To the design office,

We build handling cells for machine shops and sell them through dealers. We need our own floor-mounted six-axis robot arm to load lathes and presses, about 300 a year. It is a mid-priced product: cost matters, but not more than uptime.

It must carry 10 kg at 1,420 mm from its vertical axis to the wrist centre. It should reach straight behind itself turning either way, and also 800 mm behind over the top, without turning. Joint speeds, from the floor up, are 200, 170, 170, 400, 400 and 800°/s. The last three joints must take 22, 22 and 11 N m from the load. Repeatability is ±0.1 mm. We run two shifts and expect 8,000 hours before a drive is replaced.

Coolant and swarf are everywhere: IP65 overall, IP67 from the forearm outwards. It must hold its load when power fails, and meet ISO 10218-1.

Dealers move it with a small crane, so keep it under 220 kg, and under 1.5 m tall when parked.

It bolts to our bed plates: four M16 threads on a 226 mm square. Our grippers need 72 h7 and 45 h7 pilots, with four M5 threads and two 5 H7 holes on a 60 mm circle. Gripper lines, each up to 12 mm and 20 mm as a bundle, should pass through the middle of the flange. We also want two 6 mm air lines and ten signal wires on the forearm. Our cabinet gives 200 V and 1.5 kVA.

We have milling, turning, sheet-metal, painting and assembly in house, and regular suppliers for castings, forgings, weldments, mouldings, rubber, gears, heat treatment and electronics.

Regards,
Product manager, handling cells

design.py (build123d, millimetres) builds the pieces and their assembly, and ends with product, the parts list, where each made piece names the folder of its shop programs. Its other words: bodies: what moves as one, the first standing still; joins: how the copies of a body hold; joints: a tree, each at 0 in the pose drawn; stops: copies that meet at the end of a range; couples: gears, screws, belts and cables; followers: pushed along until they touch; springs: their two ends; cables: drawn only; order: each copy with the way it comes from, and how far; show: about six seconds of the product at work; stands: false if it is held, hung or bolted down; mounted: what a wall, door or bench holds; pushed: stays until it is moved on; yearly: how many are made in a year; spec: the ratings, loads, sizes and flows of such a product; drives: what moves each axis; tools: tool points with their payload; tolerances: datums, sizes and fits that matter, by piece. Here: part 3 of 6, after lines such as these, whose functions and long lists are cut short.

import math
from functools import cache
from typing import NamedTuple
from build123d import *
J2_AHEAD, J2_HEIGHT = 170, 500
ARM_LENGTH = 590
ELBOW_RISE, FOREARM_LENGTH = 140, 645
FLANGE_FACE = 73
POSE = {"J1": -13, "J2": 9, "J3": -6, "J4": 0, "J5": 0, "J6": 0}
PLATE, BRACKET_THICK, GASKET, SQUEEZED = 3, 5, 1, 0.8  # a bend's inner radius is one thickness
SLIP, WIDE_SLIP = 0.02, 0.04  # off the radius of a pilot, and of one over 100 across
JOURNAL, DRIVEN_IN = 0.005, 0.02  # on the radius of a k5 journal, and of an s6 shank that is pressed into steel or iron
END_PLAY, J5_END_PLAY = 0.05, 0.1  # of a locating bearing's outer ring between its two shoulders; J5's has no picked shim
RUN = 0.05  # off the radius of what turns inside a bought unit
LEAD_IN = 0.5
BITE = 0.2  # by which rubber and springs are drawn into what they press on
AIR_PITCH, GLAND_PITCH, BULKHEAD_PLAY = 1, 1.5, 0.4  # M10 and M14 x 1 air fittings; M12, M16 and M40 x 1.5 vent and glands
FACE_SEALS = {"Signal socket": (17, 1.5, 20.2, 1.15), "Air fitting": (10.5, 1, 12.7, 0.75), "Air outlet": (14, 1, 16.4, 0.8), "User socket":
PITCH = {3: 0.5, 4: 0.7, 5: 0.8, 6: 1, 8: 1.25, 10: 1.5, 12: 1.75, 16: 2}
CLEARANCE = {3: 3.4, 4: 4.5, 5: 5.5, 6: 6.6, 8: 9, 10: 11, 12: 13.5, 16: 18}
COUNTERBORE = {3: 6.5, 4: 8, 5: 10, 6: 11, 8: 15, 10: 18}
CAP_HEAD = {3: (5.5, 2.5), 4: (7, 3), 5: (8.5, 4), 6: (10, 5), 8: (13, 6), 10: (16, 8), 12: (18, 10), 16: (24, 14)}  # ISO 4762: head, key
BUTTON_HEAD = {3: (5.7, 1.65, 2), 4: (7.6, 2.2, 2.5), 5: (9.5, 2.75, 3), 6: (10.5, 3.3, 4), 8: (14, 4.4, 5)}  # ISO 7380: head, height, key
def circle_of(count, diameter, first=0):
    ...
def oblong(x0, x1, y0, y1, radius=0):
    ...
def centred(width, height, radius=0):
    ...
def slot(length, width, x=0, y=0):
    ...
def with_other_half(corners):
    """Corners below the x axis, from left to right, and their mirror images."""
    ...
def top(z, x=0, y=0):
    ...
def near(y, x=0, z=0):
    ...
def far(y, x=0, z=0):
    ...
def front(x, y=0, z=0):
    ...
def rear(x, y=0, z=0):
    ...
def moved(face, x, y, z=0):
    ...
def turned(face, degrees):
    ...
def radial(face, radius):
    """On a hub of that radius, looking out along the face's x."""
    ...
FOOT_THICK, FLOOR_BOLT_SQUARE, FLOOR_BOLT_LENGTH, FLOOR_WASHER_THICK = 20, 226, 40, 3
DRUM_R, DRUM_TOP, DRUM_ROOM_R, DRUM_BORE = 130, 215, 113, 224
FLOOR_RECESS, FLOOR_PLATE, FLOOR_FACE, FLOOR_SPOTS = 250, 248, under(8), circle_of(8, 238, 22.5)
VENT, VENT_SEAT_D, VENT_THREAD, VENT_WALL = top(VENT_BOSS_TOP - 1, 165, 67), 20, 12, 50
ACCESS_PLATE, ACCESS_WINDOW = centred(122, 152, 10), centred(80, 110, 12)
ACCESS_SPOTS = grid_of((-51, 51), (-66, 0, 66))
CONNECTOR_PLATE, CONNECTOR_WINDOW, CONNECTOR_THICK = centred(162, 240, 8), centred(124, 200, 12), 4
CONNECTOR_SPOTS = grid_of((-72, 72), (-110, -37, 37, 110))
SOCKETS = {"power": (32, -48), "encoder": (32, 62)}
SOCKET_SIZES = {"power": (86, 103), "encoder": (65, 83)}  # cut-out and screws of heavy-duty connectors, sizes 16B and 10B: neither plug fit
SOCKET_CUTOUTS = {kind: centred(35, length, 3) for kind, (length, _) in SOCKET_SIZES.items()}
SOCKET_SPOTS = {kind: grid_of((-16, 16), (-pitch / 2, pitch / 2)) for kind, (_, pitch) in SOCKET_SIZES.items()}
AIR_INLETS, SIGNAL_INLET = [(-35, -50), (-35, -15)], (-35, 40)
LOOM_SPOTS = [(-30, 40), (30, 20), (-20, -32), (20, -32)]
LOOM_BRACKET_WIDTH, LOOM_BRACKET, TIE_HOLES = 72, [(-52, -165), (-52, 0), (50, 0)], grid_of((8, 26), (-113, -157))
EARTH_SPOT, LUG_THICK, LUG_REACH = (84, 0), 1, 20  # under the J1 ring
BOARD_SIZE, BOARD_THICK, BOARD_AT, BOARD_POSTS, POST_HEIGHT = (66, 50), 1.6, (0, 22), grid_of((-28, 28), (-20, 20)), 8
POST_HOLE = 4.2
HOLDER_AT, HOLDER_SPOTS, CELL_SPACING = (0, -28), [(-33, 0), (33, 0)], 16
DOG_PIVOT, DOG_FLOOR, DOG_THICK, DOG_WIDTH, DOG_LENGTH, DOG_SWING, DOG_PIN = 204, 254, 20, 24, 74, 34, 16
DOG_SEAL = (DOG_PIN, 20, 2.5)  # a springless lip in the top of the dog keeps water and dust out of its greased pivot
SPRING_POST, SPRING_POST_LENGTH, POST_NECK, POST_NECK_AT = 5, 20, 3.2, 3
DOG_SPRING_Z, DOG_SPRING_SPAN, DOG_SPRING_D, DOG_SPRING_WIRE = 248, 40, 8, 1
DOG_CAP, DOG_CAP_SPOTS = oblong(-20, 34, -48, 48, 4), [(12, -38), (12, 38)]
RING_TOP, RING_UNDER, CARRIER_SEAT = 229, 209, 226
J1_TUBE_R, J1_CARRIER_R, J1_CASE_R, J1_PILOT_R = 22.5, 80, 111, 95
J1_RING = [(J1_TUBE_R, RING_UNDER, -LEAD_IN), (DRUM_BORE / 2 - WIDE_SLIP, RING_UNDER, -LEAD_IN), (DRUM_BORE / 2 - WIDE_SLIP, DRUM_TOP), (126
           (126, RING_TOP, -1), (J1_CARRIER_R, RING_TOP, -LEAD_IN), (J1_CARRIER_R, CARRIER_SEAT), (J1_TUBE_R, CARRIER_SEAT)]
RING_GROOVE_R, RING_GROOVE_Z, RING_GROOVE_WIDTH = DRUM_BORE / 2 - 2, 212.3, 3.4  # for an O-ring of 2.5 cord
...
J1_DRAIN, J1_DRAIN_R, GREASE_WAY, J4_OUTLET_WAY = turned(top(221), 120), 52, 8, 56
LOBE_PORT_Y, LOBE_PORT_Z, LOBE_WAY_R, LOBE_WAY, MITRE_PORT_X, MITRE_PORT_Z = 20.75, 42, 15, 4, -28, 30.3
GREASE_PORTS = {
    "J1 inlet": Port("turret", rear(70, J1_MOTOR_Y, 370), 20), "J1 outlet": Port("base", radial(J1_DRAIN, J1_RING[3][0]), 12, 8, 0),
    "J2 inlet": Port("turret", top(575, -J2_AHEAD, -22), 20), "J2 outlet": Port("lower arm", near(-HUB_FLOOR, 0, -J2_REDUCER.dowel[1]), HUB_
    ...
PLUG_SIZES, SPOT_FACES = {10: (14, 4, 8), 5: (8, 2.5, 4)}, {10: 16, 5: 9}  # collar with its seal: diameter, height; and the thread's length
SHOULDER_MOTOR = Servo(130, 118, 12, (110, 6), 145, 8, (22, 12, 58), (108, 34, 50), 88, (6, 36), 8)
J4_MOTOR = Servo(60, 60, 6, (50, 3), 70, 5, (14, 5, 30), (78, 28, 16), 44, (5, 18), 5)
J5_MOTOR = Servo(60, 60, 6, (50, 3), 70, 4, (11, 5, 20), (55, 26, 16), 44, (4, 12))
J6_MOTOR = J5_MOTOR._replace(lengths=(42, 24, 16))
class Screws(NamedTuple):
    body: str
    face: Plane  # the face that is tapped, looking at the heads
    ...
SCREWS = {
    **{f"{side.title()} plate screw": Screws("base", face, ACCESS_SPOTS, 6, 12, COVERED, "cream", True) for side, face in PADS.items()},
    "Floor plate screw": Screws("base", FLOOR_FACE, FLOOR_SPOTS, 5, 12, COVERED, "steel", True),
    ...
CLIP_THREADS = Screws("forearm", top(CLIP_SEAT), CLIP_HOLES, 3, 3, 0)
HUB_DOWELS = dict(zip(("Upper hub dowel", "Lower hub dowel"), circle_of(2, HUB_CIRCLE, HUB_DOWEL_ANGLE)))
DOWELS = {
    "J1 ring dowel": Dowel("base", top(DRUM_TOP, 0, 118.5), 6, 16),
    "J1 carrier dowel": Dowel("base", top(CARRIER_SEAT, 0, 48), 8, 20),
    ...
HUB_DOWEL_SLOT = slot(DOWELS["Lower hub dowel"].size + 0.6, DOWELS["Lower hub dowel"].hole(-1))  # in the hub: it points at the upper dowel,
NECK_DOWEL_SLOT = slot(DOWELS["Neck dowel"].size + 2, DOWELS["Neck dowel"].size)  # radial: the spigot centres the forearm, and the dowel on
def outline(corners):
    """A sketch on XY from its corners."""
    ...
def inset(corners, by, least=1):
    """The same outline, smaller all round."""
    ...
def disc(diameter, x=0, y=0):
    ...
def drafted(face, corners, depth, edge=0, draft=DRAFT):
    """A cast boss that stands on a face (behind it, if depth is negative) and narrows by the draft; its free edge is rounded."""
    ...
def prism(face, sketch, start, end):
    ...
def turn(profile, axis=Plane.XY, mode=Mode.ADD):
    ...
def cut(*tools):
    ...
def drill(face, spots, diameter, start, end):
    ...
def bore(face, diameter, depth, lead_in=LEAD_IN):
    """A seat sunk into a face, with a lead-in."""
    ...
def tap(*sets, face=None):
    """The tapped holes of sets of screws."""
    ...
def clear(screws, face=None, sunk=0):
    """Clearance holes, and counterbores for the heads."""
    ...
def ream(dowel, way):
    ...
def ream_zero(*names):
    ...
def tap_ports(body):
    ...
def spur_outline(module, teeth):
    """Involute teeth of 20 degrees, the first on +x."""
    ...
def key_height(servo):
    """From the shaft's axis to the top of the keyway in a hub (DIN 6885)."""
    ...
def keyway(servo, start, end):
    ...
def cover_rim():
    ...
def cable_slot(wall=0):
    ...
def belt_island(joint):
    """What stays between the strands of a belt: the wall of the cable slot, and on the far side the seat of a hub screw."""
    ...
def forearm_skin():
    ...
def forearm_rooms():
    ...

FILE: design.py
@cache
def make_forearm():
    with BuildPart() as forearm:
        add(forearm_skin())
        cut(*forearm_rooms())
        bore(rear(NECK_END), 2 * NECK_BORE_R, NECK_PILOT_DEPTH)
        cut(prism(top(0), FAR_RELIEF, -FORK_HALF, FORK_HALF))
        for way, (joint, half) in zip((-1, 1), BELT_WAY_HALF.items()):  # belt ways and motor windows
            cut(prism(near(0), outline(oblong(-half, J6_MOTOR_X, -half, half, half)) - outline(belt_island(joint)), way * BELT_FLOOR, way * FORK_HALF))
            cut(prism(near(0), MOTOR_WINDOW, way * LEDGE_FACE, way * FORK_HALF))
        drill(near(0), [(0, 0)], 2 * HUB_POCKET_R, TRUNNION_SEAT, FORK_HALF)
        bore(near(-TRUNNION_SEAT), TRUNNION_D, TRUNNION_SEAT - NEAR_HUB)
        drill(far(0), [(0, 0)], CHEEK_BORE, FAR_HUB, BELT_FLOOR)
        cut(prism(near(0), cable_slot(), -FORK_HALF, FORK_HALF))
        clear(SCREWS["J5 hub screw"])
        for name in HUB_DOWELS:
            ream(DOWELS[name], 1)
        drill(NECK_CLAMP, [(0, 0)], NECK_SEAT_D, 0, NECK_BOSS_ENDS[1])
        neck = SCREWS["Neck screw"]
        clear(neck)
        drill(neck.face, neck.spots, NECK_POCKET, neck.grip, neck.grip + 8)
        cut(prism(DOWELS["Neck dowel"].face, NECK_DOWEL_SLOT, 0, DOWELS["Neck dowel"].length / 2 + 1))
        drill(neck.face, [J4_ZERO_AT], CLEARANCE[6], 0, NECK_END - NECK[6][1])
        ream_zero("J5 fork")
        tap(*(SCREWS[name] for name in ("Trunnion screw", "J5 plate screw", "J6 plate screw", "Near cover screw", "Far cover screw", "User socket screw", "Neck clamp screw")))
        drill(top(USER_PAD_TOP), [USER_SOCKET_AT], USER_SOCKET_D, -USER_PAD_WALL, 0)
        drill(top(USER_PAD_TOP), AIR_OUTLETS, AIR_OUTLET_D, -USER_PAD_WALL, 0)
        drill(near(0), [NECK_EAR_HOLE, (NECK_EAR_HOLE[0], -NECK_EAR_HOLE[1])], 6, -NECK_EAR_HALF, NECK_EAR_HALF)
    return forearm.part


@cache
def side_cover_skin():
    with BuildPart() as skin:
        add(drafted(Plane.XY, SIDE_COVER, SIDE_COVER_THICK, 4, 3))
        add(Solid.make_loft([top(SIDE_COVER_THICK - 1) * outline(BULGE).outer_wire(), top(BULGE_HEIGHT) * outline(BULGE_CROWN).outer_wire()], ruled=True))
        fillet(skin.edges().group_by(Axis.Z)[-1], 3)
        for spot in CLIP_HOLES:
            turn(CLIP_BOSS, top(0, *spot))
    return skin.part


@cache
def side_cover_room():
    with BuildPart() as room:
        depth = SIDE_COVER_THICK - SIDE_COVER_WALL
        add(drafted(Plane.XY, SIDE_COVER_ROOM, depth, 2, 3))
        add(Solid.make_loft([top(depth - 1) * outline(inset(BULGE_CROWN, -5)).outer_wire(), top(BULGE_HEIGHT - SIDE_COVER_WALL) * outline(inset(BULGE_CROWN, 2)).outer_wire()], ruled=True))
        cut(drafted(top(depth + 1), cable_slot(SLOT_WALL + 0.5), -depth - 2, draft=3))
        cut(*(drafted(top(SIDE_COVER_THICK, *spot), centred(8.4, 8.4, 4.1), -SIDE_COVER_THICK - 1, draft=3) for spot in CLIP_HOLES))
    return room.part


@cache
def make_near_cover():
    with BuildPart() as cover:
        add(side_cover_skin())
        cut(side_cover_room())
        cut(prism(Plane.XY, cable_slot(), 0, BULGE_HEIGHT))
        cut(drafted(top(SIDE_COVER_THICK + 0.5), cable_slot(1.5), -1.5, draft=45))
        drill(Plane.XY, SIDE_COVER_SPOTS, CLEARANCE[3], 0, SIDE_COVER_SEAT)
        drill(Plane.XY, SIDE_COVER_SPOTS, 9, SIDE_COVER_SEAT, BULGE_HEIGHT)
        tap(CLIP_THREADS)
    return cover.part


@cache
def make_far_cover():
    with BuildPart() as cover:
        add(make_near_cover())
        mirror(about=Plane.XZ, mode=Mode.REPLACE)
    return cover.part


# ================================================================ wrist body
@cache
def wrist_body_skin():
    within = Solid.revolve(front(0) * (Plane.XZ * outline(WRIST_SWEEP)), 360, Axis.X)
    with BuildPart() as skin:
        turn(WRIST_BARREL, front(0))
        add(prism(near(0), FAR_LOBE, -FAR_LOBE_FACES[1] - LOBE_STOCK, -FAR_LOBE_FACES[0]) & within)
        shoulder = near(-NEAR_LOBE_FACES[0] - 7)
        lobe = drafted(shoulder, NEAR_LOBE, -7, draft=40).fuse(prism(shoulder, NEAR_LOBE, 0, NEAR_LOBE_FACES[1] + LOBE_STOCK - NEAR_LOBE_FACES[0] - 7))
        add(lobe & within)
    return skin.part


@cache
def make_wrist_body():
    with BuildPart() as body:
        add(wrist_body_skin())
        drill(near(0), [(0, 0)], 2 * CHEEK_CLEAR_R, NEAR_LOBE_FACES[1], 50)
        drill(far(0), [(0, 0)], 2 * CHEEK_CLEAR_R, FAR_LOBE_FACES[1], 50)
        bore(far(FAR_LOBE_FACES[1]), 2 * J5_RING_R, FAR_LOBE_FACES[1] - J5_RING_SEAT, 0.3)
        bore(far(J5_RING_SEAT), J5_TAIL_D, J5_RING_SEAT - J5_TAIL_Y + BEARING_FLOAT, 0.3)
        bore(near(-NEAR_LOBE_FACES[1]), WRIST_SEAL_D, NEAR_LOBE_FACES[1] - WRIST_SEAL_Y, 0.3)
        bore(near(-WRIST_SEAL_Y), WRIST_BEARING_D, WRIST_SEAL_Y - LOBE_BEARING_Y + BEARING_FLOAT, 0.3)
        bore(front(-WRIST_FACE), 2 * J6_PILOT_R, J6_PILOT_DEPTH)
        bore(front(J6_PILOT_DEPTH - WRIST_FACE), WRIST_BEARING_D, WRIST_FACE - J6_PILOT_DEPTH - J6_REAR_BEARING_X + END_PLAY, 0.3)
        for axis, mouth in ((near(0), NEAR_LOBE_FACES[1]), (front(0), WRIST_FACE)):
            drill(axis, [(0, 0)], 2 * MITRE_ROOM_R, MITRE_ROOM_FLOOR, mouth)
        for diameter, floor in MITRE_ROOM_STEPS:
            drill(front(0), [(0, 0)], diameter, floor, WRIST_FACE)
        tap(SCREWS["J5 ring screw"], SCREWS["J6 case screw"], SCREWS["Wrist cap screw"])
        drill(ZERO_HOLES["J5 wrist"].face, [(0, 0)], COUNTERBORE[4], 0, 2 * LOBE_STOCK)
        ream_zero("J5 wrist", "J6 wrist")
        tap_ports("wrist")
        for name in ("J5 inlet", "J5 outlet"):  # on to the wave generator
            drill(GREASE_PORTS[name].face, [(0, 0)], 5 - PITCH[5], LOBE_WAY_R - LOBE_PORT_Z - 2, 0)
        drill(far(0), [(0, -LOBE_WAY_R), (0, LOBE_WAY_R)], LOBE_WAY, LOBE_PORT_Y, J5_RING_SEAT)
    return body.part


# ================================================================ plates and gaskets
def seen_from(axis, item):
    """A set of screws or a dowel, in the coordinates of a piece that stands on that axis."""
    return item._replace(face=Plane(axis.location.inverse() * item.face.location))


def shifted(spots, x, y):
    return [(u + x, v + y, *r) for u, v, *r in spots]


POST_SPOTS = shifted(BOARD_POSTS, *BOARD_AT) + shifted(HOLDER_SPOTS, *HOLDER_AT)


def blank(corners, spots, size, thickness=PLATE):
    extrude(outline(corners), thickness)
    drill(Plane.XY, spots, CLEARANCE[size], 0, thickness)


def make_access_plate():
    with BuildPart() as plate:
        blank(ACCESS_PLATE, ACCESS_SPOTS, 6)
    return plate.part


def make_loom_plate():
    with BuildPart() as plate:
        blank(ACCESS_PLATE, ACCESS_SPOTS, 6)
        drill(Plane.XY, LOOM_SPOTS, CLEARANCE[5], 0, PLATE)
    return plate.part


def make_battery_plate():
    with BuildPart() as plate:
        blank(ACCESS_PLATE, ACCESS_SPOTS, 6)
        drill(Plane.XY, POST_SPOTS, POST_HOLE, 0, PLATE)
    return plate.part


def make_floor_plate():
    with BuildPart() as plate:
        extrude(disc(FLOOR_PLATE), PLATE)
        drill(Plane.XY, FLOOR_SPOTS, CLEARANCE[5], 0, PLATE)
    return plate.part


def make_connector_plate():
    with BuildPart() as plate:
        blank(CONNECTOR_PLATE, CONNECTOR_SPOTS, 6, CONNECTOR_THICK)
        for kind, at in SOCKETS.items():
            extrude(outline(shifted(SOCKET_CUTOUTS[kind], *at)), CONNECTOR_THICK, mode=Mode.SUBTRACT)
            drill(Plane.XY, shifted(SOCKET_SPOTS[kind], *at), 4, 0, CONNECTOR_THICK)
        drill(Plane.XY, AIR_INLETS, 10 + BULKHEAD_PLAY, 0, CONNECTOR_THICK)
        drill(Plane.XY, [SIGNAL_INLET], 16 + BULKHEAD_PLAY, 0, CONNECTOR_THICK)
    return plate.part


def make_dog_cap():
    with BuildPart() as plate:
        blank(DOG_CAP, DOG_CAP_SPOTS, 6)
        drill(Plane.XY, [(0, 0)], DOG_PIN + 0.2, 0, PLATE)
    return plate.part


def make_harness_shelf():
    with BuildPart() as plate:
        blank(HARNESS_SHELF, TURRET_BRACKET_SPOTS, 6, BRACKET_THICK)
    return plate.part


def make_wrist_cap():
    with BuildPart() as plate:  # keeps the tool's lines off the end of the turning tube
        blank(WRIST_CAP, WRIST_CAP_SPOTS, 3, WRIST_CAP_THICK)
        drill(Plane.XY, [(0, 0)], 2 * WRIST_BORE_R, 0, WRIST_CAP_THICK)
    return plate.part


def make_trunnion_shim():
    with BuildPart() as shim:
        extrude(disc(2 * TRUNNION_R) - disc(TRUNNION_D + 0.4), SHIM)
        drill(Plane.XY, SCREWS["Trunnion screw"].spots, CLEARANCE[3], 0, SHIM)
    return shim.part


def make_j6_bearing_shim():
    with BuildPart() as shim:
        extrude(disc(WRIST_BEARING_D - 0.3) - disc(J6_SHIM_BORE), J6_SHIM)
    return shim.part


def make_elbow_clamp_plate():
    with BuildPart() as plate:
        blank(ELBOW_CLAMP, ELBOW_CLAMP_SPOTS, 5)
        drill(Plane.XY, [(0, 0)], BUSHES["elbow"][1], 0, PLATE)
        cut(*(prism(face, centred(*JUNCTION_WINDOWS["elbow"]), -PLATE, 0) for face in JUNCTION_SEATS["elbow"].values()))
    return plate.part


def make_neck_clamp_plate():
    with BuildPart() as plate:
        extrude(disc(NECK_CLAMP_D) - disc(BUSHES["neck"][1]), PLATE)
        clear(SCREWS["Neck clamp screw"], Plane.XY)
    return plate.part


def make_turret_lid():
    with BuildPart() as plate:
        blank(LID, LID_SPOTS, 5)
    return plate.part


def make_port_plate():
    with BuildPart() as plate:
        blank(PORT_PLATE, PORT_SPOTS, 5)
        drill(Plane.XY, [PORT_GLAND], 40 + BULKHEAD_PLAY, 0, PLATE)
        drill(Plane.XY, PORT_AIR, 10 + BULKHEAD_PLAY, 0, PLATE)
    return plate.part


def make_j3_cover():
    with BuildPart() as plate:
        blank(J3_COVER, J3_COVER_SPOTS, 5)
    return plate.part


def make_hub_disc(joint):
    with BuildPart() as plate:
        extrude(disc(HUBS[joint][1]), DISC_THICK)
        clear(SCREWS[f"{joint} disc screw"], Plane.XY)
    return plate.part


def make_motor_plate():
    with BuildPart() as plate:  # slides to tension the belt
        extrude(outline(MOTOR_PLATE), MOTOR_PLATE_THICK)
        drill(Plane.XY, [(0, 0)], J5_MOTOR.pilot[0] + 0.2, 0, MOTOR_PLATE_THICK)
        drill(Plane.XY, J5_MOTOR.spots, J5_MOTOR.screw, 0, MOTOR_PLATE_THICK)
        for spot in MOTOR_PLATE_SPOTS:
            extrude(outline(slot(CLEARANCE[4] + TENSION_SLOT, CLEARANCE[4], *spot)), MOTOR_PLATE_THICK, mode=Mode.SUBTRACT)
    return plate.part


def make_gasket(corners, window, spots, size):
    with BuildPart() as gasket:
        blank(corners, spots, size, GASKET)
        extrude(outline(window), GASKET, mode=Mode.SUBTRACT)
    return gasket.part


def make_access_gasket():
    return make_gasket(ACCESS_PLATE, ACCESS_WINDOW, ACCESS_SPOTS, 6)


def make_floor_gasket():
    with BuildPart() as gasket:
        extrude(disc(FLOOR_PLATE) - disc(2 * DRUM_ROOM_R), GASKET)
        drill(Plane.XY, FLOOR_SPOTS, CLEARANCE[5], 0, GASKET)
    return gasket.part


def make_connector_gasket():
    return make_gasket(CONNECTOR_PLATE, CONNECTOR_WINDOW, CONNECTOR_SPOTS, 6)


def make_lid_gasket():
    return make_gasket(LID, LID_WINDOW, LID_SPOTS, 5)


def make_port_gasket():
    return make_gasket(PORT_PLATE, PORT_WINDOW, PORT_SPOTS, 5)


def make_j3_gasket():
    return make_gasket(J3_COVER, inset(J3_COVER, J3_COVER_RIM, 8), J3_COVER_SPOTS, 5)


def make_elbow_gasket():
    with BuildPart() as gasket:
        extrude(outline(cover_rim()) - (outline(inset(cover_rim(), 8, 6)) - [disc(17, *spot) for spot in COVER_SPOTS]), GASKET)
        drill(Plane.XY, COVER_SPOTS, CLEARANCE[5], 0, GASKET)
    return gasket.part


def make_side_gasket():
    with BuildPart() as gasket:
        extrude(outline(SIDE_COVER) - outline(inset(SIDE_COVER_ROOM, -2)), SIDE_GASKET)
        drill(Plane.XY, SIDE_COVER_SPOTS, CLEARANCE[3], 0, SIDE_GASKET)
    return gasket.part


def make_slot_gasket():
    with BuildPart() as gasket:
        extrude(outline(cable_slot(SLOT_WALL)) - outline(cable_slot()), SIDE_GASKET)
    return gasket.part


def make_battery_board():
    with BuildPart() as board:
        extrude(outline(centred(*BOARD_SIZE)), BOARD_THICK)
        drill(Plane.XY, BOARD_POSTS, 3.2, 0, BOARD_THICK)
    return board.part


# ================================================================ bent sheet
def fold(path, start, end, thickness=BRACKET_THICK):
    """A strip along x whose one face follows the path (y, z); the other face lies one thickness to its left."""
    points = [Vector(p) for p in path]
    ways = [(b - a).normalized() for a, b in zip(points, points[1:])]
    right, left = [], []
    for p, u, v in zip(points, ways[:1] + ways, ways + ways[-1:]):
        m, n = Vector(-u.Y, u.X), Vector(-v.Y, v.X)
        q, swing = p + (m + n) * (thickness / (1 + m.dot(n))), u.cross(v).Z
        bent = abs(swing) > 1e-6
        right.append((p.X, p.Y, bent * thickness * (1 + (swing > 0))))
        left.append((q.X, q.Y, bent * thickness * (1 + (swing < 0))))
    extrude(rear(start) * outline(right + left[::-1]), end - start, dir=(1, 0, 0))


def make_loom_bracket():
    with BuildPart() as bracket:
        fold(LOOM_BRACKET[::-1], -LOOM_BRACKET_WIDTH / 2, LOOM_BRACKET_WIDTH / 2)
        drill(Plane.XY, LOOM_SPOTS, 5, -BRACKET_THICK, 0)
        drill(near(LOOM_BRACKET[0][0]), TIE_HOLES, 6, -BRACKET_THICK, 0)
    return bracket.part


def guard_path():
    reach, rise = (GUARD_LIP * f(math.radians(GUARD_FLARE)) for f in (math.cos, math.sin))
    half = GUARD_FLAT / 2 + 5
    return [(-half - reach, rise), (-half, 0), (half, 0), (half + reach, rise)]


def make_guard():
    with BuildPart() as guard:
        fold(guard_path(), -GUARD_WIDTH / 2, GUARD_WIDTH / 2, PLATE)
        fillet([e for e in guard.edges() if abs(e.length - PLATE) < 0.01 and abs(e.center().Y) > 65], 10)
        drill(Plane.XY, GUARD_SPOTS + SADDLE_SPOTS, CLEARANCE[5], 0, PLATE)
    return guard.part


def turret_bracket_path():
    return [(-TURRET_BRACKET_FACE, 80), (-TURRET_BRACKET_FACE, 0), (TURRET_BRACKET_FOOT, 0)]


def make_turret_bracket():
    with BuildPart() as bracket:
        fold(turret_bracket_path(), -80, 80)
        add(prism(near(0), TURRET_BRACKET_UPRIGHT, -50, 50), mode=Mode.INTERSECT)
        clear(SCREWS["Turret bracket screw"], Plane.XY)
        tap(seen_from(TURRET_BRACKET, SCREWS["Turret saddle screw"]))
    return bracket.part


def make_turret_clamp_plate():
    with BuildPart() as plate:
        fold(TURRET_CLAMP_PATH, TURRET_CLAMP_PLAN[5][0], TURRET_CLAMP_PLAN[4][0], PLATE)
        add(prism(Plane.XY, TURRET_CLAMP_PLAN, 0, 70), mode=Mode.INTERSECT)
        drill(Plane.XY, TURRET_CLAMP_SPOTS, CLEARANCE[5], 0, PLATE)
        drill(Plane.XY, [(0, 0)], BUSHES["turret"][1], 0, PLATE)
        cut(*(prism(face, centred(*JUNCTION_WINDOWS["turret"]), -PLATE, 0) for face in JUNCTION_SEATS["turret"].values()))
    return plate.part


def make_elbow_bracket():
    with BuildPart() as bracket:
        fold(ELBOW_BRACKET_PATH, *ELBOW_BRACKET_WEB)
        extrude(top(ELBOW_BRACKET_PATH[-1][1]) * outline(ELBOW_BRACKET_WING), -BRACKET_THICK)
        clear(SCREWS["Elbow bracket screw"], Plane.XY)
        tap(seen_from(ELBOW_BRACKET, SCREWS["Elbow saddle screw"]))
    return bracket.part


# ================================================================ turned and milled pieces
FOREARM_J4 = front(FOREARM_LENGTH)


def make_j1_ring():
    with BuildPart() as ring:
        turn(J1_RING)
        turn(oblong(RING_GROOVE_R, DRUM_BORE / 2, -RING_GROOVE_WIDTH / 2, RING_GROOVE_WIDTH / 2), top(RING_GROOVE_Z), Mode.SUBTRACT)
        clear(SCREWS["J1 ring screw"])
        clear(SCREWS["J1 carrier screw"])
        tap(SCREWS["J1 tube screw"], SCREWS["Earth screw"])
        tap_ports("base")
        drill(radial(J1_DRAIN, 0), [(0, 0)], 8 - PITCH[8], J1_DRAIN_R, J1_RING[3][0])
        drill(J1_DRAIN, [(J1_DRAIN_R, 0)], GREASE_WAY, -GREASE_WAY / 2, CARRIER_SEAT - J1_DRAIN.origin.Z)
        ream(DOWELS["J1 ring dowel"], 1)
        ream(DOWELS["J1 carrier dowel"], -1)
    return ring.part


def make_j1_tube():
    with BuildPart() as tube:
        turn(J1_TUBE)
        clear(SCREWS["J1 tube screw"])
    return tube.part


def make_stop_dog():
    with BuildPart() as dog:
        extrude(outline(slot(DOG_LENGTH + DOG_WIDTH, DOG_WIDTH, -DOG_LENGTH / 2)), DOG_THICK)
        drill(Plane.XY, [(0, 0)], DOG_PIN + 0.1, 0, DOG_THICK)
        bore(top(DOG_THICK), *DOG_SEAL[1:], 0.3)
        drill(Plane.XY, [(-DOG_LENGTH, 0)], SPRING_POST, 0, DOG_THICK)
    return dog.part


def make_stop_block():
    with BuildPart() as block:
        extrude(outline(STOP_BAR), STOP_BAR_THICK)
        extrude(disc(STOP_NOSE), STOP_HEIGHT)
        clear(SCREWS["Stop block screw"], Plane.XY)
        ream(DOWELS["Stop dowel"]._replace(face=Plane.XY), 1)
    return block.part


def cut_teeth(module, teeth, face):
    cut(prism(Plane.XY, disc(module * (teeth + 4)) - spur_outline(module, teeth), *face))


def make_j1_centre_gear():
    with BuildPart() as gear:
        turn(J1_GEAR)
        cut_teeth(J1_MODULE, J1_GEAR_TEETH, J1_GEAR_FACE)
        clear(SCREWS["J1 gear screw"], sunk=J1_GEAR_SUNK)
    return gear.part


def make_j1_pinion():
    with BuildPart() as pinion:
        turn(J1_PINION)
        cut_teeth(J1_MODULE, J1_PINION_TEETH, J1_PINION_FACE)
        keyway(SHOULDER_MOTOR, J1_PINION[0][1], J1_PINION_FACE[1])
    return pinion.part


def make_j4_gear():
    with BuildPart() as gear:
        turn(J4_GEAR)
        cut_teeth(J4_MODULE, J4_GEAR_TEETH, J4_GEAR_FACE)
        clear(seen_from(J4_AXIS, SCREWS["J4 gear screw"]), sunk=6)
    return gear.part


def make_j4_pinion():
    with BuildPart() as pinion:
        turn(J4_PINION)
        cut_teeth(J4_MODULE, J4_PINION_TEETH, J4_PINION_FACE)
        keyway(J4_MOTOR, J4_PINION[0][1], J4_PINION_FACE[1])
    return pinion.part


def make_j4_ring():
    with BuildPart() as ring:
        turn(J4_RING)
        clear(seen_from(FOREARM_J4, SCREWS["J4 output screw"]), sunk=7)
        tap(seen_from(FOREARM_J4, SCREWS["J4 tube screw"]), seen_from(FOREARM_J4, SCREWS["Neck screw"]))
        ream(seen_from(FOREARM_J4, DOWELS["Neck dowel"]), -1)
        ream_zero("J4 ring")
    return ring.part

def make_j4_tube():
    with BuildPart() as tube:
        turn(J4_TUBE)
        clear(seen_from(FOREARM_J4, SCREWS["J4 tube screw"]))
    return tube.part


def make_trunnion():
    with BuildPart() as trunnion:
        turn(TRUNNION)
        clear(seen_from(near(0), SCREWS["Trunnion screw"]))
    return trunnion.part


def cut_grooves(teeth, face):
    root = PULLEY_TIP[teeth] - GROOVE_DEPTH
    cut(*(prism(turned(Plane.XY, 360 * k / teeth), slot(6, GROOVE_WIDTH, root + 3), *face) for k in range(teeth)))


def make_wrist_pulley(joint):
    with BuildPart() as pulley:
        turn(WRIST_PULLEY[joint])
        cut_grooves(WRIST_PULLEY_TEETH[joint], WRIST_PULLEY_FACE)
        clear(SCREWS[f"{joint} pulley screw"], top(SHAFT_END[joint]), WRIST_PULLEY_END - PULLEY_SCREW_SEAT)
    return pulley.part


def make_motor_pulley(joint):
    with BuildPart() as pulley:
        turn(MOTOR_PULLEY[joint])
        cut_grooves(MOTOR_PULLEY_TEETH[joint], MOTOR_PULLEY_FACE)
        keyway(J5_MOTOR, MOTOR_PULLEY[joint][0][1], MOTOR_PULLEY_FACE[1])
        drill(radial(MOTOR_PULLEY_SCREW, 0), [(0, 0)], 4, 0, MOTOR_PULLEY_HUB_R)
    return pulley.part


def mitre_flank():
    """Root, middle and tip of the flank on the +y side of a gap that lies on +x, at the back cone."""
    pitch, pressure = MITRE_MODULE * MITRE_TEETH / 2, math.radians(20)
    cone = pitch * math.sqrt(2)
    involute = lambda a: math.tan(a) - a
    points = []
    for height in (-MITRE_DEDENDUM, 0, MITRE_ADDENDUM + 0.4):
        r = cone + height
        a = (math.pi * MITRE_MODULE / 4 + MITRE_PLAY) / cone - involute(pressure) + involute(math.acos(min(cone * math.cos(pressure) / r, 1)))
        points.append(Vector(pitch + height / math.sqrt(2), r * a, pitch - height / math.sqrt(2)))
    return points


def cut_mitre_teeth(first):
    def section(scale):
        one = [p * scale for p in mitre_flank()]
        other = [Vector(p.X, -p.Y, p.Z) for p in one]
        return Wire([Edge.make_three_point_arc(*one), Edge.make_line(one[2], other[2]), Edge.make_three_point_arc(*other[::-1]), Edge.make_line(other[0], one[0])])

    gap = Solid.make_loft([section(scale) for scale in MITRE_SPAN], ruled=True)
    cut(*(Rot(0, 0, (k + first) * 360 / MITRE_TEETH) * gap for k in range(MITRE_TEETH)))


def make_j6_mitre_shaft():
    with BuildPart() as gear:
        turn(CROSS_SHAFT)
        cut_mitre_teeth(0.5)
        tap(seen_from(near(0), SCREWS["J6 pulley screw"]))
        drill(top(SHAFT_END["J6"]), [(0, 0)], SPIGOT_D, -SPIGOT_DEPTH, 0)
    return gear.part


def make_j6_mitre_gear():
    with BuildPart() as gear:
        turn(MITRE_RING)
        cut_mitre_teeth(0)
        for face in MITRE_SET_SCREWS:
            drill(radial(face, 0), [(0, 0)], 3, 14, 22)
    return gear.part


def make_buffer_pin():
    with BuildPart() as pin:
        turn(BUFFER_PIN)
        drill(top(BUFFER_LENGTH), [(0, 0)], PULLER_THREAD - PITCH[PULLER_THREAD], -BUFFER_LENGTH - BUFFER_SPIGOT, 0)
        drill(top(BUFFER_LENGTH), [(0, 0)], PULLER_THREAD, -PULLER_DEPTH, 0)
    return pin.part


def make_wrist_tube():
    with BuildPart() as tube:
        turn(WRIST_TUBE)
    return tube.part


def make_tool_flange():
    with BuildPart() as flange:
        turn(TOOL_FLANGE)
        clear(seen_from(front(0), SCREWS["Flange screw"]), sunk=5)
        drill(top(FLANGE_FACE), TOOL_THREADS, 5 - PITCH[5], J6_OUTPUT_FACE - FLANGE_FACE, 0)
        drill(top(FLANGE_FACE), TOOL_THREADS + TOOL_DOWELS, 5, -TOOL_DEPTH, 0)
    return flange.part


# ================================================================ standard parts
def hex_socket(key, z, depth):
    cut(prism(top(z), circle_of(6, key / math.cos(math.pi / 6)), -depth, 0))


def turned_part(profile):
    with BuildPart() as part:
        turn(profile)
    return part.part


@cache
def make_screw(size, length, button=False):
    r = size / 2
    with BuildPart() as screw:
        if button:
            head, height, key = BUTTON_HEAD[size]
            crown = [(head / 2, 0.15 * height), (0.42 * head, 0.55 * height), (0.22 * head, height)]
        else:
            (head, key), height = CAP_HEAD[size], size
            crown = [(head / 2, height, -0.08 * size)]
        turn([(0, -length), (r, -length, -min(0.12 * size, 0.6)), (r, 0), (head / 2, 0), *crown, (0, height)])
        hex_socket(key, height, 0.55 * height)
    return screw.part


@cache
def make_set_screw(size, length):
    with BuildPart() as screw:
        turn([(0, -length), (size / 2, -length, -min(0.12 * size, 0.6)), (size / 2, 0), (0, 0)])
        hex_socket(size / 2, 0, 0.39 * length)
    return screw.part


@cache
def make_screw_plug(size):
    collar, height, length = PLUG_SIZES[size]
    with BuildPart() as plug:
        turn([(0, -length), (size / 2, -length, -0.5), (size / 2, 0), (collar / 2, 0), (collar / 2, height, -0.4), (0, height)])
        hex_socket(size / 2, height, height)
    return plug.part


def make_washer(bore_d, outside, thick):
    return turned_part(oblong(bore_d / 2, outside / 2, 0, thick))


def make_nut(size, flats, thick):
    with BuildPart() as nut:
        extrude(outline(circle_of(6, flats / math.cos(math.pi / 6))) - disc(size), thick)
    return nut.part


def make_dowel(size, length):
    return turned_part([(0, 0), (size / 2, 0, -0.6), (size / 2, length, -0.6), (0, length)])


def make_pull_dowel(size, length):
    """Threaded at its upper end."""
    with BuildPart() as pin:
        add(make_dowel(size + PULL_OVERSIZE, length))
        drill(top(length), [(0, 0)], PULL_THREAD - PITCH[PULL_THREAD], -PULL_HOLE_DEPTH, 0)
        drill(top(length), [(0, 0)], PULL_THREAD, -PULL_THREAD_DEPTH, 0)
    return pin.part


def make_key(servo):
    """Lies along the shaft, on its +x side."""
    (width, length), end = servo.key, servo.shaft[2] - 3
    with BuildPart() as key:
        add(prism(rear(key_height(servo) - 0.3), slot(width, length, 0, end - length / 2), -width, 0))
    return key.part


def bearing_rings(bore_d, outside, width):
    race, shield = bore_d / 2 + 0.16 * (outside - bore_d), outside / 2 - 0.14 * (outside - bore_d)
    groove = lambda play: [(race + play, 0.3 * width + play), (race - 0.7 + play, 0.3 * width + play), (race - 0.7 + play, 0.7 * width - play), (race + play, 0.7 * width - play)]
    inner = turned_part([(bore_d / 2, 0, -0.3), (race, 0), *groove(0), (race, width), (bore_d / 2, width, -0.3)])
    outer = turned_part([(race + RUN, 0.3), (shield, 0.3), (shield, 0), (outside / 2, 0, -0.3), (outside / 2, width, -0.3), (shield, width), (shield, width - 0.3), (race + RUN, width - 0.3), *groove(RUN)[::-1]])
    return inner, outer


def make_shaft_seal(shaft, outside, width):
    r, rim = shaft / 2, outside / 2
    return turned_part([(r - 0.2, 0.25 * width), (r + 0.5, 0), (rim, 0), (rim, width), (r + 0.8, width), (r + 0.8, 0.6 * width)])


def make_wave_spring(inside, outside, thick=0.3):
    """Three waves, which press on the outer ring of a bearing."""
    rise = (SPRING_ROOM + BITE - thick) / 2
    rim = lambda d: Edge.make_spline([(x, y, rise * (1 + math.cos(3 * math.atan2(y, x)))) for x, y in circle_of(24, d)], periodic=True)
    with BuildPart() as spring:
        add(Solid.extrude(Face.make_surface_from_curves(rim(inside), rim(outside)), (0, 0, thick)))
    return spring.part


def make_spring_post():
    """A grooved pin with a neck near its free end, which lies on z = 0."""
    r, neck = SPRING_POST / 2, POST_NECK / 2
    return turned_part([(0, 0), (r, 0, -0.6), (r, POST_NECK_AT - 1), (neck, POST_NECK_AT - 1), (neck, POST_NECK_AT + 1), (r, POST_NECK_AT + 1), (r, SPRING_POST_LENGTH, -0.6), (0, SPRING_POST_LENGTH)])


def make_dog_spring():
    """As fitted, with its eyes in the necks of two posts on the x axis."""
    coil_r = (DOG_SPRING_D - DOG_SPRING_WIRE) / 2
    eye = coil_r - (DOG_SPRING_WIRE + POST_NECK) / 2
    first, last = eye + coil_r - 0.2, DOG_SPRING_SPAN - eye - coil_r + 0.2
    with BuildPart() as spring:
        turn(oblong(DOG_SPRING_D / 2 - DOG_SPRING_WIRE, DOG_SPRING_D / 2, first, last), rear(0))
        for x, end in ((eye, first), (DOG_SPRING_SPAN - eye, last - DOG_SPRING_WIRE)):
            add(prism(rear(end), centred(2 * coil_r, 1.2 * DOG_SPRING_WIRE), 0, DOG_SPRING_WIRE))
            with Locations((x, 0)):
                Torus(coil_r, DOG_SPRING_WIRE / 2)
    return spring.part


def make_o_ring(pilot_r):
    with BuildPart() as ring:
        revolve(Plane.XZ * disc(2.5, pilot_r - 0.75), Axis.Z)
    return ring.part


@cache
def make_face_seal(fitting):
    inside, cord, *_ = FACE_SEALS[fitting]
    with BuildPart() as ring:
        Torus((inside + cord) / 2, cord / 2)
    return ring.part


def seal_groove(fitting, shank):
    *_, diameter, depth = FACE_SEALS[fitting]
    turn(oblong(shank / 2, diameter / 2, 0, depth), mode=Mode.SUBTRACT)


def make_belt(joint, motor_x):
    """Its back, round the wrist pulley at the origin and a motor pulley on +x."""
    def loop(a, b):
        lean = (a - b) / motor_x
        up = lambda x, r, way: (x + r * lean, way * r * math.sqrt(1 - lean**2))
        return Face(Wire([Edge.make_three_point_arc(up(0, a, 1), (-a, 0), up(0, a, -1)), Edge.make_line(up(0, a, -1), up(motor_x, b, -1)),
                          Edge.make_three_point_arc(up(motor_x, b, -1), (motor_x + b, 0), up(motor_x, b, 1)), Edge.make_line(up(motor_x, b, 1), up(0, a, 1))]))

    a, b = PULLEY_TIP[WRIST_PULLEY_TEETH[joint]], PULLEY_TIP[MOTOR_PULLEY_TEETH[joint]]
    with BuildPart() as belt:
        extrude(loop(a + 1.3, b + 1.3) - loop(a, b), BELT_WIDTH, dir=(0, 0, 1))
    return belt.part


def make_wrist_pad():
    with BuildPart() as pad:
        extrude(outline(WRIST_PAD), WRIST_PAD_THICK)
    return pad.part


def make_earth_lug():
    """A ring terminal; its barrel looks along +y."""
    with BuildPart() as lug:
        extrude(disc(10) + outline(oblong(-2.5, 2.5, 0, LUG_REACH)) - disc(5.3), LUG_THICK)
        add(prism(far(LUG_REACH, 0, 3), disc(5.6), -10, 0))
    return lug.part


def make_vent_plug():
    r = VENT_THREAD / 2
    with BuildPart() as plug:
        turn([(0, -8), (r, -8, -0.6), (r, 0), (8, 0), (8, 7, 2), (0, 7)])
        extrude(outline(circle_of(6, 19)), 3.5)
    return plug.part


def make_saddle():
    r, t = SADDLE_D / 2, SADDLE_THICK
    with BuildPart() as saddle:
        extrude(near(SADDLE_WIDTH / 2) * outline([(-39, 0), (-r, 0, t + 1), (-r, 2 * r, r), (r, 2 * r, r), (r, 0, t + 1), (39, 0), (39, t), (r + t, t, 1), (r + t, 2 * r + t, r + t),
                                                  (-r - t, 2 * r + t, r + t), (-r - t, t, 1), (-39, t)]), SADDLE_WIDTH, dir=(0, -1, 0))
        drill(Plane.XY, SADDLE_SPOTS, CLEARANCE[5], 0, t)
    return saddle.part


def make_saddle_liner():
    r, reach = SADDLE_D / 2, SADDLE_WIDTH / 2 + 1
    with BuildPart() as liner:
        add(prism(near(0), outline([(-r, -BITE, 4), (r, -BITE, 4), (r, 2 * r, r), (-r, 2 * r, r)]) - disc(SLEEVE_GRIP, 0, r), -reach, reach))
    return liner.part


def make_harness_gland():
    bore_r, mouth_r = GLAND_BORE / 2, GLAND_MOUTH / 2
    return turned_part([(bore_r, -10), (20, -10), (20, 0), (31, 0), (31, 15, 2), (27, 15), (27, 22, 3), (mouth_r, 22), (mouth_r, CUFF[0]), (bore_r, 7)])


def make_gland_insert():
    """Slit from its rim to each hole, so that it goes round finished leads."""
    with BuildPart() as insert:
        extrude(disc(GLAND_BORE + 2 * GLAND_SQUEEZE), INSERT_LENGTH / 2, both=True)
        for diameter, radius, angle in (LEADS[name] for leads in JUNCTION_POLES["turret"].values() for name in leads):
            drill(turned(Plane.XY, angle), [(radius, 0)], diameter - BITE, -INSERT_LENGTH, INSERT_LENGTH)
    return insert.part


def make_gland_cuff():
    return turned_part(oblong(SLEEVE_GRIP / 2, GLAND_MOUTH / 2 + GLAND_SQUEEZE, *CUFF))


def make_loom_bush(body):
    """Its groove sits in a plate that lies on z = 0."""
    inside, groove = (d / 2 for d in BUSHES[body])
    groove += BITE
    return turned_part([(inside, -3, -0.8), (groove + 0.5, -3, -0.8), (groove + 0.5, 0), (groove, 0), (groove, PLATE), (groove + 3, PLATE), (groove + 3, PLATE + 5, -1), (inside, PLATE + 5, -0.8)])


def make_loom_binding(joint):
    packed, bound = BUNDLES[joint]
    return turned_part(oblong((packed - BITE) / 2, bound / 2, 0, BINDING_WIDTH))


def make_junction(body):
    """A socket with its plug in."""
    width, height = (size - 0.4 for size in JUNCTION_WINDOWS[body])
    with BuildPart() as junction:
        add(prism(Plane.XY, centred(width, height, 1), *JUNCTION_ENDS))
        extrude(outline(centred(width + 3, height + 4, 1)), 2)
        add(prism(turned(rear(0), -90), with_other_half([(PLATE + 0.1, -height / 2 - 0.7), (PLATE + 5, 0.1 - height / 2)]), -3, 3))
    return junction.part


def make_lead_gland():
    with BuildPart() as gland:
        turn([(0, -8), (8, -8), (8, 3.5), (7.6, 3.5), (7.6, 5.5), (10.6, 5.5), (10.6, 20), (7.6, 25), (0, 25)])
        extrude(outline(circle_of(6, 21.9)), 3.5)
        drill(Plane.XY, [(0, 0)], 9.5, -8, 25)
    return gland.part


def make_socket(kind):
    (length, pitch), cutout = SOCKET_SIZES[kind], SOCKET_CUTOUTS[kind]
    with BuildPart() as socket:
        blank(centred(43, pitch + 10, 5), SOCKET_SPOTS[kind], 4, 4)
        extrude(outline(centred(43, length + 7, 5)), 26)
        cut(prism(Plane.XY, centred(43, pitch + 10), 0, SQUEEZED))
        add(prism(Plane.XY, inset(cutout, 0.5), -14, SQUEEZED))
        extrude(top(26) * outline(cutout), -12, mode=Mode.SUBTRACT)
        add(prism(top(14), oblong(-17.5, -14, length / 2 - 10.5, length / 2), 0, 10))
    return socket.part


def make_socket_gasket(kind):
    return make_gasket(centred(43, SOCKET_SIZES[kind][1] + 10, 5), SOCKET_CUTOUTS[kind], SOCKET_SPOTS[kind], 4)


def make_signal_socket():
    with BuildPart() as socket:
        turn([(0, -12), (8, -12), (8, 0), (11, 0), (11, 3), (9, 3), (9, 18), (7, 18), (7, 8), (0, 8)])
        seal_groove("Signal socket", 16)
    return socket.part


def make_user_socket():
    with BuildPart() as socket:
        blank(centred(26, 46, 6), USER_SOCKET_SPOTS, 3, 2)
        turn([(0, -17), (5, -17), (5, -9), (9.9, -9), (9.9, 0), (12, 0), (12, 7, 2), (0, 7)])
        seal_groove("User socket", 19.8)
    return socket.part


def make_air_union():
    with BuildPart() as union:
        turn([(3, -14), (5, -14), (5, 0), (7, 0), (7, 5), (6, 5), (6, 16, 1), (3, 16)])
        seal_groove("Air fitting", 10)
    return union.part


def make_air_elbow():
    """Screwed in along -z; its push-in mouth looks along +x, 12 above the seat."""
    with BuildPart() as elbow:
        turn([(0, -9), (5, -9), (5, 0), (7, 0), (7, 4), (5, 4), (5, 17, 3), (0, 17)])
        add(prism(rear(0, 0, 12), disc(9.6), 0, 12))
        drill(Plane.XY, [(0, 0)], 6.2, -9, 12)
        drill(rear(0, 0, 12), [(0, 0)], 6.2, 0, 12)
        seal_groove("Air fitting", 10)
    return elbow.part


def make_air_outlet():
    """A straight bulkhead connector: the tube is pushed in from below, and the user's fitting goes into its hexagon."""
    r = AIR_OUTLET_D / 2
    with BuildPart() as outlet:
        turn([(0, -AIR_OUTLET_DEPTH), (5, -AIR_OUTLET_DEPTH), (5, -15), (r, -15, -0.6), (r, 0), (0, 0)])
        extrude(outline(circle_of(6, 19.6)), AIR_PORT_DEPTH)
        drill(Plane.XY, [(0, 0)], 6, -AIR_OUTLET_DEPTH, 0)
        drill(Plane.XY, [(0, 0)], AIR_PORT_D, 0, AIR_PORT_DEPTH)
        seal_groove("Air outlet", AIR_OUTLET_D)
    return outlet.part


def make_cell_holder():
    with BuildPart() as holder:
        blank(centred(74, 12, 3), HOLDER_SPOTS, 3, 3)
        extrude(outline(centred(56, 36, 2)), 13)
        for y in (-CELL_SPACING / 2, CELL_SPACING / 2):
            drill(rear(0, y, 9), [(0, 0)], 14.4, -25.2, 25.2)
    return holder.part


def make_cell():
    return turned_part([(0, 0), (7.15, 0, -0.4), (7.15, 49.1, -0.4), (2.55, 49.1), (2.55, 50.3), (0, 50.3)])


# ================================================================ servo motors
def motor_section(servo):
    corner = servo.circle / 2 - CAP_HEAD[servo.screw][0] / 2 - 1
    return centred(servo.body, servo.body, corner * math.sqrt(2) - servo.body)


def rotor_profile(servo, play=0):
    """Shaft, magnets, brake hub and encoder stub."""
    (shaft, shoulder, end), (stator, brake, _) = servo.shaft, servo.lengths
    r, drum, collar = shaft / 2 + play, 0.29 * servo.body + play, 0.64 * shaft + play
    first, last = -servo.flange - 4 + play, -stator + 6 - play
    return [(0, end), (r, end, -0.4), (r, shoulder), (collar, shoulder), (collar, first), (drum, first), (drum, last), (r, last), (r, -stator - 0.4 * brake + play),
            (drum, -stator - 0.4 * brake + play), (drum, -stator - 0.6 * brake - play), (r / 2, -stator - 0.6 * brake - play), (r / 2, -stator - brake - 8 - play), (0, -stator - brake - 8 - play)]


def plug_seats(servo):
    """Where the power and the encoder lead come in: on the x of these planes."""
    stator, brake, encoder = servo.lengths
    if servo is SHOULDER_MOTOR:
        return top(-stator - brake / 2), top(-stator - brake - encoder / 2)
    if servo is J6_MOTOR:  # under and over its tail, in the forearm's far window
        return [turned(top(-stator - brake - encoder / 2), a) for a in (180, 0)]
    return (top(-26), top(-47)) if servo is J5_MOTOR else (top(-stator + 20), top(-stator - brake / 2))


def small_plugs(servo, start, end):
    for seat in plug_seats(servo):
        if servo is not SHOULDER_MOTOR and start < seat.origin.Z < end:
            add(prism(radial(seat, 0), centred(8, 16, 2), servo.encoder / 2 - 1, servo.body / 2 + 9))


@cache
def make_stator(servo):
    with BuildPart() as stator:
        blank(centred(servo.frame, servo.frame, 0.08 * servo.frame), servo.spots, servo.screw, -servo.flange)
        extrude(outline(motor_section(servo)), -servo.lengths[0])
        extrude(disc(servo.pilot[0] - 2 * SLIP), servo.pilot[1])
        if servo is SHOULDER_MOTOR:
            cut(*(prism(turned(Plane.XY, a), slot(4, 4, servo.body / 2, y), -servo.lengths[0], -servo.flange - 8) for a in (0, 90, 180, 270) for y in (-24, -12, 0, 12, 24)))
        small_plugs(servo, -servo.lengths[0], 0)
        turn(rotor_profile(servo, RUN), mode=Mode.SUBTRACT)
    return stator.part


@cache
def make_brake(servo):
    stator, length, _ = servo.lengths
    with BuildPart() as brake:
        extrude(top(-stator) * outline(motor_section(servo)), -length)
        small_plugs(servo, -stator - length, -stator)
        turn(rotor_profile(servo, RUN), mode=Mode.SUBTRACT)
    return brake.part


@cache
def make_encoder(servo):
    stator, brake, length = servo.lengths
    with BuildPart() as encoder:
        add(drafted(top(-stator - brake), centred(servo.encoder, servo.encoder, 0.25 * servo.encoder), -length, 3, 0))
        small_plugs(servo, -stator - brake - length, -stator - brake)
        turn(rotor_profile(servo, RUN), mode=Mode.SUBTRACT)
    return encoder.part


def shaft_thread(servo):
    return Screws("", top(servo.shaft[2]), [(0, 0)], servo.end_screw, 2 * servo.end_screw, 0)


@cache
def make_rotor(servo):
    with BuildPart() as rotor:
        turn(rotor_profile(servo))
        cut(make_key(servo))
        if servo.end_screw:
            tap(shaft_thread(servo))
    return rotor.part


PLUG_HEIGHT, PLUG_REACH = 13, 22


def make_angled_plug():
    """Stands on the motor; its lead leaves along +x."""
    with BuildPart() as plug:
        turn([(0, 0), (11, 0), (11, PLUG_HEIGHT + 10, 6), (0, PLUG_HEIGHT + 10)])
        add(prism(rear(0, 0, PLUG_HEIGHT), disc(17), 0, PLUG_REACH))
    return plug.part


# ================================================================ reducers
def race(radius, low, high, depth=4):
    """The step by which a reducer's main bearing holds its turning part, going up its outside."""
    return [(radius, low), (radius + depth, low), (radius + depth, high), (radius, high)]


def with_play(profile):
    return inset([(r, h) for r, h, *_ in profile], -RUN)


def o_ring_groove(pilot_r, middle):
    r = pilot_r - WIDE_SLIP
    return [(r, middle - 1.7), (pilot_r - 2, middle - 1.7), (pilot_r - 2, middle + 1.7), (r, middle + 1.7)]


O_RING_AT = {"J1": 289, "J2": 94, "J3": 94, "J4": 214}
J1_INPUT = [(24, 264), *race(30, 264, 264 + 8, 4)[1:], (30, 321), (J1_INPUT_R - SLIP, 321), (J1_INPUT_R - SLIP, J1_INPUT_TOP, -LEAD_IN), (24, J1_INPUT_TOP)]
J1_CARRIER = [(24, CARRIER_SEAT), (J1_CARRIER_R - WIDE_SLIP, CARRIER_SEAT, -LEAD_IN), *race(J1_CARRIER_R - WIDE_SLIP, 240, 288), (J1_CARRIER_R - WIDE_SLIP, 296), (24, 296)]
J1_CASE = [(70, 232), (93, 232, -1), (93, J1_CASE_UNDER), (J1_CASE_R, J1_CASE_UNDER, -1), (J1_CASE_R, SKIRT_UNDER, -LEAD_IN), (J1_PILOT_R - WIDE_SLIP, SKIRT_UNDER),
           *o_ring_groove(J1_PILOT_R, O_RING_AT["J1"]), (J1_PILOT_R - WIDE_SLIP, 296, -1), (70, 296)]
J4_INPUT = [(18, J4_INPUT_END), (31 - SLIP, J4_INPUT_END, -LEAD_IN), (31 - SLIP, 202), (22.5, 202), *race(22.5, 210, 222, 17), (22.5, 248), (18, 248)]
J4_OUTPUT = [(18, 226), *race(J4_OUTPUT_R - WIDE_SLIP, 226, 238, 2)[1:], (J4_OUTPUT_R - WIDE_SLIP, J4_OUTPUT_FACE, -LEAD_IN), (18, J4_OUTPUT_FACE)]
J4_CASE = [(20, 196), (J4_PILOT_R - WIDE_SLIP, 196, -1), *o_ring_groove(J4_PILOT_R, O_RING_AT["J4"]), (J4_PILOT_R - WIDE_SLIP, J4_CASE_SEAT), (72, J4_CASE_SEAT, -LEAD_IN), (72, J4_CASE_TOP, -LEAD_IN), (20, J4_CASE_TOP)]
J5_CAM_R, J5_CAM, J6_CAM_R, J6_CAM, CAM_ROOM = 20, (27.5, 32.5), 25, (46, 51), 0.5  # the wave generators, and their room along the axis each way
J5_INPUT = [(0, J5_TAIL_Y), (5 + JOURNAL, J5_TAIL_Y, -0.3), (5 + JOURNAL, J5_RING_SEAT), (6.3, J5_RING_SEAT), (6.3, J5_CAM[0]), *((J5_CAM_R, y) for y in J5_CAM), (J5_SEAL[0] / 2, J5_CAM[1]),
            (J5_SEAL[0] / 2, PULLEY_BEARING_Y["J5"], -0.2), (SHAFT_R, PULLEY_BEARING_Y["J5"]), (SHAFT_R, SHAFT_END["J5"], -0.3),
            (SPIGOT_D / 2, SHAFT_END["J5"]), (SPIGOT_D / 2, SHAFT_END["J5"] - SPIGOT_DEPTH), (0, SHAFT_END["J5"] - SPIGOT_DEPTH)]
J5_HUB = [(J5_CAM_R + RUN, 28), *race(30, 28, 36, 2)[1:], (30, FAR_HUB), (16, FAR_HUB), (16, PULLEY_BEARING_Y["J5"] - J5_END_PLAY), (J5_SEAL[1] / 2, PULLEY_BEARING_Y["J5"] - J5_END_PLAY),
          (J5_SEAL[1] / 2, J5_SEAL_Y), (12, J5_SEAL_Y), (12, J5_CAM[1] + CAM_ROOM), (J5_CAM_R + RUN, J5_CAM[1] + CAM_ROOM)]
J5_RING = [(J5_CAM_R + 1, J5_RING_SEAT), (J5_RING_R - SLIP, J5_RING_SEAT, -0.3), (J5_RING_R - SLIP, J5_RING_TOP, -0.3), (25, J5_RING_TOP), (25, 28 - RUN), (J5_CAM_R + 1, 28 - RUN)]
J6_INPUT = [(13.5, J6_INPUT_END), (15.5 - SLIP, J6_INPUT_END, -0.3), (15.5 - SLIP, J6_REAR_BEARING_X + 6), (21, J6_REAR_BEARING_X + 6), *race(21, *J6_CAM, J6_CAM_R - 21)[:3], (16, J6_CAM[1]),
            (16, J6_FRONT_BEARING_X), (15, J6_FRONT_BEARING_X), (15, J6_FRONT_BEARING_X + 4, -0.3), (13.5, J6_FRONT_BEARING_X + 4)]
J6_CAM_ROOM = oblong(0, J6_CAM_R, J6_CAM[0] - CAM_ROOM, J6_CAM[1] + CAM_ROOM)
J6_OUTPUT = [(17.5, 53), *race(35.5, 53, 59, 1.5)[1:], (35.5, J6_OUTPUT_FACE), (20, J6_OUTPUT_FACE), (20, 59), (18.5, 59), (18.5, J6_FRONT_BEARING_X - BEARING_FLOAT), (17.5, J6_FRONT_BEARING_X - BEARING_FLOAT)]

J6_CASE = [(16, WRIST_FACE - J6_PILOT_DEPTH), (J6_PILOT_R - SLIP, WRIST_FACE - J6_PILOT_DEPTH, -LEAD_IN), (J6_PILOT_R - SLIP, WRIST_FACE), (45, WRIST_FACE), (45, J6_CASE_TOP, -0.8),
           (30, J6_CASE_TOP), (30, 53 - RUN), (16, 53 - RUN)]


def cycloid_carrier(size):
    r = size.carrier_r - WIDE_SLIP
    return [(0, size.start), (r, size.start), *race(r, size.start + 6, CASE_TOP - 4), (r, CARRIER_FACE, -LEAD_IN), (0, CARRIER_FACE)]


def cycloid_case(size):
    return [(size.carrier_r - 5, size.start), (size.pilot_r - WIDE_SLIP, size.start, -1), *o_ring_groove(size.pilot_r, O_RING_AT["J2"]), (size.pilot_r - WIDE_SLIP, CASE_SEAT),
            (size.flange_r, CASE_SEAT, -LEAD_IN), (size.flange_r, CASE_TOP, -1), (size.pilot_r - 1, CASE_TOP), (size.pilot_r - 1, 127, -1), (size.carrier_r - 5, 127)]


def reducer_part(profile, turning=(), axis=Plane.XY, tapped=(), cleared=(), dowels=(), way=None):
    """One part of a bought reducer, less what turns inside it. Dowels: each with the side of its face on which the part lies. Way: the place and size of an opening right through it."""
    with BuildPart() as part:
        turn(profile)
        for other in turning:
            turn([(max(r, 0), h) for r, h, _ in with_play(other)], mode=Mode.SUBTRACT)
        for name in tapped:
            tap(seen_from(axis, SCREWS[name]))
        for name in cleared:
            clear(seen_from(axis, SCREWS[name]))
        for name, side in dowels:
            ream(seen_from(axis, DOWELS[name]), side)
        if way:
            drill(Plane.XY, [way[0]], way[1], min(h for _, h, *_ in profile), max(h for _, h, *_ in profile))
    return part.part


def make_cycloid_case(joint):
    size = HUBS[joint][2]
    return reducer_part(cycloid_case(size), [cycloid_carrier(size)], J2_AXIS if joint == "J2" else near(0), cleared=[f"{joint} case screw"])


def make_cycloid_carrier(joint):
    height, _, size = HUBS[joint]
    stem = oblong(0, size.stem_r, 0, CARRIER_FACE + 1)
    return reducer_part(cycloid_carrier(size), [stem], near(0, 0, height), [f"{joint} carrier screw"], dowels=[(f"{joint} dowel", -1)], way=((0, -size.dowel[1]), GREASE_WAY))


def make_input_gear(servo, size, seat, reach):
    """The reducer's own input gear, bored and keyed for the motor, and drawn onto its shaft by a screw."""
    shaft, shoulder, end = servo.shaft
    with BuildPart() as gear:
        turn([(shaft / 2 + SLIP, shoulder), (0.9 * shaft, shoulder, -1), (0.9 * shaft, end + 2, -1), (size.stem_r, end + 2), (size.stem_r, reach, -1), (COUNTERBORE[servo.end_screw] / 2, reach),
              (COUNTERBORE[servo.end_screw] / 2, seat), (CLEARANCE[servo.end_screw] / 2, seat), (CLEARANCE[servo.end_screw] / 2, end + 0.5), (shaft / 2 + SLIP, end + 0.5)])
        keyway(servo, shoulder, end)
    return gear.part


def make_j5_hub():
    lower = seen_from(far(0), DOWELS["Lower hub dowel"])
    with BuildPart() as hub:
        add(reducer_part(J5_HUB, axis=far(0), tapped=["J5 hub screw"], dowels=[("Upper hub dowel", -1)]))
        cut(prism(lower.face, HUB_DOWEL_SLOT, -lower.reach(-1) - 1, 0))
    return hub.part


def make_j6_wave_generator():
    with BuildPart() as part:
        turn(J6_INPUT)
        cut(*(prism(radial(face, 15), centred(5, 10), 0, 2) for face in MITRE_SET_SCREWS))
    return part.part


# ================================================================ where the links stand
# The foot is bolted to the cell's bed plate, which is left out; the floor bolts end in it at z = 0.
BASE = Pos(0, 0, FLOOR_BOLT_LENGTH - FLOOR_WASHER_THICK - FOOT_THICK)
TURRET = BASE * Rot(0, 0, POSE["J1"])
LOWER_ARM = TURRET * Pos(-J2_AHEAD, 0, J2_HEIGHT) * Rot(0, POSE["J2"], 0)
ELBOW = LOWER_ARM * Pos(0, 0, ARM_LENGTH) * Rot(0, POSE["J3"], 0)
FOREARM = ELBOW * Pos(-FOREARM_LENGTH, 0, ELBOW_RISE) * Rot(-POSE["J4"], 0, 0)
WRIST = FOREARM * Rot(0, POSE["J5"], 0)
FLANGE = WRIST * Rot(-POSE["J6"], 0, 0)
FRAMES = {"base": BASE, "stop dog": BASE, "turret": TURRET, "J1 input": TURRET, "J1 rotor": TURRET, "J2 rotor": TURRET, "lower arm": LOWER_ARM,
          "elbow": ELBOW, "J3 rotor": ELBOW, "J4 input": ELBOW, "J4 rotor": ELBOW, "forearm": FOREARM, "J5 input": FOREARM, "J5 rotor": FOREARM, "J6 rotor": FOREARM,
          "wrist": WRIST, "cross shaft": WRIST, "J6 input": WRIST, "flange": FLANGE}


def on(frame, face, z=0):
    return frame * face.offset(z).location


def at_spots(frame, face, spots, z=0):
    return [on(frame, moved(face, *spot), z) for spot in spots]


def screws(name):
    s = SCREWS[name]
    return [place * make_screw(s.size, s.length, s.button) for place in at_spots(FRAMES[s.body], s.face, s.spots, s.grip)]


def dowel(name, make=make_dowel):
    pin = DOWELS[name]
    return on(FRAMES[pin.body], pin.face, -pin.reach(-1)) * make(pin.size, pin.length)


def face_seals(fitting, seats):
    """Each lies midway between the seat and the floor of its groove."""
    return [place * Pos(0, 0, FACE_SEALS[fitting][-1] / 2) * make_face_seal(fitting) for place in seats]


def plug_face(motor_face, across, seat, turn_by):
    return turned(Plane(motor_face.location * seat.location * rear(across / 2).location), turn_by)
